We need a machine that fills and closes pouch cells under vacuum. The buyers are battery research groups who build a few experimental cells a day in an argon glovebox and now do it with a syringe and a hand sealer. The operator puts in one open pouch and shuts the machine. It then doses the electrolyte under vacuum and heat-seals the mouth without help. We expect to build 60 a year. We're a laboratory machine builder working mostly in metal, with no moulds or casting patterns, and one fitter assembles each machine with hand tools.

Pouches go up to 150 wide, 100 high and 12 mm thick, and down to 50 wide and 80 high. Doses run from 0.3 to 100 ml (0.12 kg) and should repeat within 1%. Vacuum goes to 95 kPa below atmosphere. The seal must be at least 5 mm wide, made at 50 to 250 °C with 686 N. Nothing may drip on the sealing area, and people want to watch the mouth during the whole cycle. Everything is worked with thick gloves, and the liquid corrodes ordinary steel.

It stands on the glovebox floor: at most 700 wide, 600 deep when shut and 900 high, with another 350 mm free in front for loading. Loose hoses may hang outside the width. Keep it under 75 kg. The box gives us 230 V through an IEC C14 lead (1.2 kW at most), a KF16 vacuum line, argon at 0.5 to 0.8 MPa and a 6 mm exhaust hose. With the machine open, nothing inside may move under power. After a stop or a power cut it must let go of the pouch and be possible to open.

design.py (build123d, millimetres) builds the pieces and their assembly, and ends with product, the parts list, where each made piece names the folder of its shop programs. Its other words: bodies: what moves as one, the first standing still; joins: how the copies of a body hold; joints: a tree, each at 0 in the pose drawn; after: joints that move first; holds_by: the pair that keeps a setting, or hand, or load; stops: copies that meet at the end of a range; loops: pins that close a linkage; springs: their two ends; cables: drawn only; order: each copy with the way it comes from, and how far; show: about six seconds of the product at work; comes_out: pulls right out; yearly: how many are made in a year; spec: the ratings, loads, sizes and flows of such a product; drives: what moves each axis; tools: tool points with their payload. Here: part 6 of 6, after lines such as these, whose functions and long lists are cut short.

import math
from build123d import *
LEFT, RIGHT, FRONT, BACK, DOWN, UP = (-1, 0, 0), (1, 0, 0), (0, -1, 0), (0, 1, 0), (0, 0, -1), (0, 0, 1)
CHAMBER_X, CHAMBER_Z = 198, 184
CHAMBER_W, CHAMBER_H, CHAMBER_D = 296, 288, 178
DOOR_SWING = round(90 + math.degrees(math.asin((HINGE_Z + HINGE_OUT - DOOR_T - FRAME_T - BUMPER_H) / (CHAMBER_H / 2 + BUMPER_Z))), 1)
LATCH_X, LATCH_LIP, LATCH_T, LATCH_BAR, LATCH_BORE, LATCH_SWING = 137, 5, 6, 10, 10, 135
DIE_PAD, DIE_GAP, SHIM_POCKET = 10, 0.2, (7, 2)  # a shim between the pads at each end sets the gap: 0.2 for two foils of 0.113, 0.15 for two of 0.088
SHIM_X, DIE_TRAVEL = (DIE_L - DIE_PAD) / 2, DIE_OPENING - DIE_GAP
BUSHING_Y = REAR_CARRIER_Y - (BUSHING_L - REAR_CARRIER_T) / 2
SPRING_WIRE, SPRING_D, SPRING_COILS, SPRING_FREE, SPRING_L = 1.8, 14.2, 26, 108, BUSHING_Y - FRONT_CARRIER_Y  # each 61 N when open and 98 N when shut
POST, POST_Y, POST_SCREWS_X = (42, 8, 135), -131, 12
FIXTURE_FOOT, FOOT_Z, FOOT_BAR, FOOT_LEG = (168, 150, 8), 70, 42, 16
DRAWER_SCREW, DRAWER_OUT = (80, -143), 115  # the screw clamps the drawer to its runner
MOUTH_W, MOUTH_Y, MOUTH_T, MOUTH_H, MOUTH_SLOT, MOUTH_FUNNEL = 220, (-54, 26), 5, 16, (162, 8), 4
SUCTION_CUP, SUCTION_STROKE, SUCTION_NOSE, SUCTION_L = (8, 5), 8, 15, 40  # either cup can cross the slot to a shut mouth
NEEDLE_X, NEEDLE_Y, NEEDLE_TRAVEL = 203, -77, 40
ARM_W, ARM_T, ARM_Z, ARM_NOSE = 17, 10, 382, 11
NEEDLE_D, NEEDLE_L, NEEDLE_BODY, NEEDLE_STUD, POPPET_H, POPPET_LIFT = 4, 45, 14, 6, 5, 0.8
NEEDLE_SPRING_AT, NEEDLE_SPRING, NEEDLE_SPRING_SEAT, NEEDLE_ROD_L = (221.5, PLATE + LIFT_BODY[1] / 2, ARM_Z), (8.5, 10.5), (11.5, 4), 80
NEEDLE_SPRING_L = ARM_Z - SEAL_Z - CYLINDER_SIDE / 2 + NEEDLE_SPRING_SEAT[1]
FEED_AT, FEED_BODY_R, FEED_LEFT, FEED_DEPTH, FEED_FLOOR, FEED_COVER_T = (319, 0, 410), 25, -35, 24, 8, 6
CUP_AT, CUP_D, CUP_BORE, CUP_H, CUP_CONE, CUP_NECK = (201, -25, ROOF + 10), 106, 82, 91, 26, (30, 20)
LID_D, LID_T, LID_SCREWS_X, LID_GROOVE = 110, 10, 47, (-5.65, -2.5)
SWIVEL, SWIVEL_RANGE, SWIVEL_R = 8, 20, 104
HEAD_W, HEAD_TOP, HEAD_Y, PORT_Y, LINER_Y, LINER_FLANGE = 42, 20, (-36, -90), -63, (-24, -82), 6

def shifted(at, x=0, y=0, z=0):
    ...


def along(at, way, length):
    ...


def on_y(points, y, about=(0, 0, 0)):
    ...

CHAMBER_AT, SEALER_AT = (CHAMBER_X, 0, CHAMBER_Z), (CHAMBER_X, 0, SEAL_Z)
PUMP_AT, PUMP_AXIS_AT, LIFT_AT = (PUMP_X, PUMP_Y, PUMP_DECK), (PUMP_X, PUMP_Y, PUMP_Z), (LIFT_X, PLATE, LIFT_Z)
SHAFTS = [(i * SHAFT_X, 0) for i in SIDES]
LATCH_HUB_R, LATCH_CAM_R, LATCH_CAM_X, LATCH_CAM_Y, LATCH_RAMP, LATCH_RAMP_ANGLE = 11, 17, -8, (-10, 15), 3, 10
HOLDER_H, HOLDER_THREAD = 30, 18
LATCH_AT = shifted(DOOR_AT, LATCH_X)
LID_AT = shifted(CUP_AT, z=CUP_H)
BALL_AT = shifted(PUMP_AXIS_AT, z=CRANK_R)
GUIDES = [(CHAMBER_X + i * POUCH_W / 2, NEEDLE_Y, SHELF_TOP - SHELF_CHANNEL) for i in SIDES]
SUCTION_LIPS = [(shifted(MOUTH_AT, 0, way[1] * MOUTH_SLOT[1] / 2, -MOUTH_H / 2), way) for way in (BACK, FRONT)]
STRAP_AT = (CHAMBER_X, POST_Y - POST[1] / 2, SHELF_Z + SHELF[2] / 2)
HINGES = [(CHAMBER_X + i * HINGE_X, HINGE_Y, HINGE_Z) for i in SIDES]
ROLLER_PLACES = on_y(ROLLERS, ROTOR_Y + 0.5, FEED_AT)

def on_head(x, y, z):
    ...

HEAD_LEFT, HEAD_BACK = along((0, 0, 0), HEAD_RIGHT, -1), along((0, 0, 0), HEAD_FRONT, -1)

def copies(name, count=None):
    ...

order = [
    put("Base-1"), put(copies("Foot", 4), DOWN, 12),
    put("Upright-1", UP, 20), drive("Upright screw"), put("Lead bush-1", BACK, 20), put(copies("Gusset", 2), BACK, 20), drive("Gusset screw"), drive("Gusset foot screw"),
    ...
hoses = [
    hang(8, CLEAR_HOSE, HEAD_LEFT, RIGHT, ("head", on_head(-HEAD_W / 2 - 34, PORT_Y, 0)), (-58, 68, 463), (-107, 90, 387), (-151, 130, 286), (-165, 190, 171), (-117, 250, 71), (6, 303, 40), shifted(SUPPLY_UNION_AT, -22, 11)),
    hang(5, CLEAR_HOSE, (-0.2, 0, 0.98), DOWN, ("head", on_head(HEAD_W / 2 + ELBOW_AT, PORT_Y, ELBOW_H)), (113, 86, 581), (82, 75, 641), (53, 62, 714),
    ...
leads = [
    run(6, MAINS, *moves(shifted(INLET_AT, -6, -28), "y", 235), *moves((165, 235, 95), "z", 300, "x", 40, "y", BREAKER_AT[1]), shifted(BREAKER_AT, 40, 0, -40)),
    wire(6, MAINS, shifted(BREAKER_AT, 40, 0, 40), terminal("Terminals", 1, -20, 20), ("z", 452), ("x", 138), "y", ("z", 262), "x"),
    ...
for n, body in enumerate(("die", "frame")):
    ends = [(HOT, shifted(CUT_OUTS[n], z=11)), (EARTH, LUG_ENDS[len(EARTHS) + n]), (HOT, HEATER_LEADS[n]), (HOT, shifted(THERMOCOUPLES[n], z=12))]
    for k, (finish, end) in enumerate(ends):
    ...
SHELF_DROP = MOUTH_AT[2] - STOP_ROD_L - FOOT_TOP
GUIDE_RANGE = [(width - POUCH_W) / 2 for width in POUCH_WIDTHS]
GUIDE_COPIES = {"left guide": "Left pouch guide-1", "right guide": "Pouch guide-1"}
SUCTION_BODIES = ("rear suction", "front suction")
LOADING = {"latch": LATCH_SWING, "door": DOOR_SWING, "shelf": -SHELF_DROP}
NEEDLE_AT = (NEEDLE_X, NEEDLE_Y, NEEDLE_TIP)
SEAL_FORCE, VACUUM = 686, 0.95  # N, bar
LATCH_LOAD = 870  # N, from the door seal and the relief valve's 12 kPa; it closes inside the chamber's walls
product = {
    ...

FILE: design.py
    "joints": [
        {"name": "metering", "type": "hinge", "on": "frame", "moves": "spindle", "at": PUMP_AXIS_AT, "axis": FRONT},
        # The clamp knob, and the thumb screws of drawer, shelf and guides, are slackened first; they and the stop rod have no joints of their own
        {"name": "stroke", "type": "hinge", "on": "frame", "moves": "head", "at": PUMP_AXIS_AT, "axis": UP, "range": [-SWIVEL, SWIVEL_RANGE - SWIVEL], "holds_by": ["Clamp knob-1", "Swivel plate-1"]},
        {"name": "piston", "type": "turn-slide", "on": "head", "moves": "piston", "at": PUMP_AXIS_AT, "axis": HEAD_BACK},
        {"name": "ball", "type": "slide", "on": "piston", "moves": "ball", "at": BALL_AT, "axis": UP},
        {"name": "feed", "type": "hinge", "on": "frame", "moves": "feed rotor", "at": FEED_AT, "axis": BACK},
        *[{"name": f"roller {n + 1}", "type": "hinge", "on": "feed rotor", "moves": f"roller {n + 1}", "at": at, "axis": BACK} for n, at in enumerate(ROLLER_PLACES)],
        {"name": "needle", "type": "slide", "on": "frame", "moves": "needle", "at": NEEDLE_AT, "axis": DOWN, "range": [0, NEEDLE_TRAVEL]},
        {"name": "poppet", "type": "slide", "on": "needle", "moves": "poppet", "at": NEEDLE_AT, "axis": DOWN, "range": [0, POPPET_LIFT], "holds_by": "load"},
        *[{"name": body, "type": "slide", "on": "frame", "moves": body, "at": at, "axis": along((0, 0, 0), way, -1), "range": [0, SUCTION_STROKE]}
          for body, (at, way) in zip(SUCTION_BODIES, SUCTION_LIPS)],
        {"name": "die", "type": "slide", "on": "frame", "moves": "die", "at": SEALER_AT, "axis": FRONT, "range": [0, DIE_TRAVEL]},
        {"name": "latch", "type": "hinge", "on": "frame", "moves": "latch", "at": LATCH_AT, "axis": FRONT, "range": [0, LATCH_SWING], "holds_by": ["Latch spring-1", "Latch-1"]},
        # The hinges' 6 N m brake the door's 3.7 N m on its way; shut, the latch holds it, and open, its bumpers lie on the table
        {"name": "door", "type": "hinge", "on": "frame", "moves": "door", "at": HINGES[0], "axis": RIGHT, "range": [0, DOOR_SWING], "after": {"latch": LATCH_SWING},
         "holds_by": ["Hinge frame-1", "Hinge leaf-1"]},
        {"name": "drawer", "type": "slide", "on": "frame", "moves": "drawer", "at": (CHAMBER_X, POST_Y, FOOT_Z), "axis": FRONT, "range": [0, CHAMBER_D], "comes_out": True, "after": LOADING,
         "holds_by": ["Drawer screw-1", "Runner-2"]},
        {"name": "shelf", "type": "slide", "on": "drawer", "moves": "shelf", "at": STRAP_AT, "axis": UP, "range": [-SHELF_DROP, 0], "holds_by": ["Strap-1", "Post-1"]},
        *[{"name": body, "type": "slide", "on": "shelf", "moves": body, "at": at, "axis": way, "range": GUIDE_RANGE, "holds_by": [guide, "Shelf-1"]}
          for (body, guide), at, way in zip(GUIDE_COPIES.items(), GUIDES, (LEFT, RIGHT))],
    ],
    "loops": [{"between": ["ball", "spindle"], "at": BALL_AT, "axis": UP, "type": "ball"}],
    "stops": [
        *[{"joint": "stroke", "at": at, "between": ["Swivel plate-1", "Clamp knob-1"]} for at in (-SWIVEL, SWIVEL_RANGE - SWIVEL)],
        *[{"joint": "needle", "at": at, "between": ["Lift slide-1", "Lift cylinder-1"]} for at in (0, NEEDLE_TRAVEL)],
        *[{"joint": "poppet", "at": at, "between": ["Needle poppet-1", "Needle-1"]} for at in (0, POPPET_LIFT)],
        *[{"joint": body, "at": at, "between": [f"Suction rod-{n}", f"Suction cylinder-{n}"]} for n, body in enumerate(SUCTION_BODIES, 1) for at in (0, SUCTION_STROKE)],
        {"joint": "die", "at": 0, "between": ["Die piston-1", "Die cylinder-1"]},
        {"joint": "die", "at": DIE_TRAVEL, "between": ["Die shim-1", "Die-2"]},
        *[{"joint": "latch", "at": at, "between": ["Latch-1", pin]} for at, pin in zip((0, LATCH_SWING), copies("Latch pin", 2))],
        {"joint": "door", "at": 0, "between": ["Door-1", "Chamber front-1"]},
        {"joint": "drawer", "at": 0, "between": ["Fixture foot-1", "Upright-1"]},
        {"joint": "shelf", "at": -SHELF_DROP, "between": ["Stop rod-1", "Fixture foot-1"]},
        {"joint": "shelf", "at": 0, "between": ["Stop rod-1", "Front carrier-1"]},
        *[{"joint": body, "at": at, "between": [screw, "Shelf-1"]} for body, screw in zip(GUIDE_COPIES, copies("Guide screw")) for at in GUIDE_RANGE],
    ],
    "drives": [
        {"joint": "metering", "by": ["Pump motor-1", "Pump motor shaft-1"], "rated": 2, "peak": 3, "speed": 1500},
        {"joint": "feed", "by": ["Feed motor-1", "Feed motor shaft-1"], "rated": 0.4, "peak": 0.5, "speed": 180},
        {"joint": "needle", "by": ["Lift cylinder-1", "Lift slide-1"], "rated": 82, "peak": 120, "speed": 100},
        {"joint": "die", "by": ["Die cylinder-1", "Die piston-1"], "rated": SEAL_FORCE, "peak": 1000, "speed": 40},
        *[{"joint": body, "by": [f"Suction cylinder-{n}", f"Suction rod-{n}"], "rated": 3, "peak": 3.5, "speed": 30} for n, body in enumerate(SUCTION_BODIES, 1)],
    ],
    "springs": [*[{"copy": copy, "from": ["die", at], "to": ["frame", shifted(at, y=-SPRING_L)]} for copy, at in zip(copies("Return spring", 2), on_y(SHAFTS, BUSHING_Y, SEALER_AT))],
                {"copy": "Needle spring-1", "from": ["needle", NEEDLE_SPRING_AT], "to": ["frame", shifted(NEEDLE_SPRING_AT, z=-NEEDLE_SPRING_L)]}],
    "tools": [{"on": "Needle-1", "at": NEEDLE_AT, "payload_kg": 0.12}],  # the largest dose, which flows through the needle and doesn't hang on it
    "cables": hoses + leads,
    "order": order,
    "show": [
        {"move": {"latch": LATCH_SWING}, "seconds": 0.25}, {"move": {"door": DOOR_SWING}, "seconds": 0.5}, {"move": {"shelf": -SHELF_DROP}, "seconds": 0.25},
        {"move": {"drawer": DRAWER_OUT}, "seconds": 0.5}, {"move": {"drawer": 0}, "seconds": 0.5},
        {"move": {"shelf": 0}, "seconds": 0.25}, {"move": {"door": 0}, "seconds": 0.5}, {"move": {"latch": 0}, "seconds": 0.25},
        {"move": {"stroke": SWIVEL_RANGE - SWIVEL}, "seconds": 0.3}, {"move": {"metering": 720, "stroke": SWIVEL_RANGE - SWIVEL}, "seconds": 1, "steady": True},
        {"move": dict.fromkeys(SUCTION_BODIES, (MOUTH_SLOT[1] - DIE_GAP) / 2), "seconds": 0.2}, {"move": dict.fromkeys(SUCTION_BODIES, 0), "seconds": 0.2},
        {"move": {"needle": NEEDLE_TRAVEL}, "seconds": 0.5}, {"move": {"feed": 180, "poppet": POPPET_LIFT}, "seconds": 1, "steady": True},
        {"move": {"needle": 0, "poppet": 0}, "seconds": 0.5}, {"move": {"die": DIE_TRAVEL}, "seconds": 0.7}, {"move": {"die": 0, "stroke": 0}, "seconds": 0.7},
    ],
    "spec": {
        "grams": 65000, "volts": 230, "watts": 1200, "hot": {"Heater-1": 250, "Heater-2": 250},
        "mates": [["Motor wall-1", "NEMA 23"], ["Upright-1", "NEMA 17"]],
        "work": [{"drive": "die", "by": "fluid", "out": "die", "travel": DIE_TRAVEL, "newtons": SEAL_FORCE, "rated": 982}],  # 0.5 MPa on the 50 mm piston; the return springs take 196 N
        "loads": [
            {"joint": "die", "newtons": SEAL_FORCE},
            {"in": "Chamber roof-1", "bar": VACUUM},  # a vacuum: it presses from outside
            {"on": "Latch-1", "newtons": LATCH_LOAD, "way": FRONT, "at": shifted(LATCH_AT, 3 - LATCH_CAM_R, -LATCH_LIP, -5)},
        ],
        "flows": [
            {"of": "electrolyte", "bar": 1, "in": on_head(-HEAD_W / 2 - 32, PORT_Y, 0), "out": on_head(0, LINER_Y[1] + 3, 0), "open": {"metering": 0}, "shut": {"metering": 180}, "bore": 2},
            {"of": "electrolyte", "bar": 1, "in": shifted(LID_AT, z=LID_T + 28), "out": shifted(CUP_AT, z=-CUP_NECK[1] - 8), "bore": 2},
            {"of": "electrolyte", "bar": 1.1, "in": (NEEDLE_X, NEEDLE_Y, ARM_Z + ARM_T + HOLDER_H - 1), "out": shifted(NEEDLE_AT, 2, 0, POPPET_H - POPPET_LIFT / 2),
             "open": {"poppet": POPPET_LIFT}, "shut": {"poppet": 0}, "bore": 0.3},
        ],
    },
}
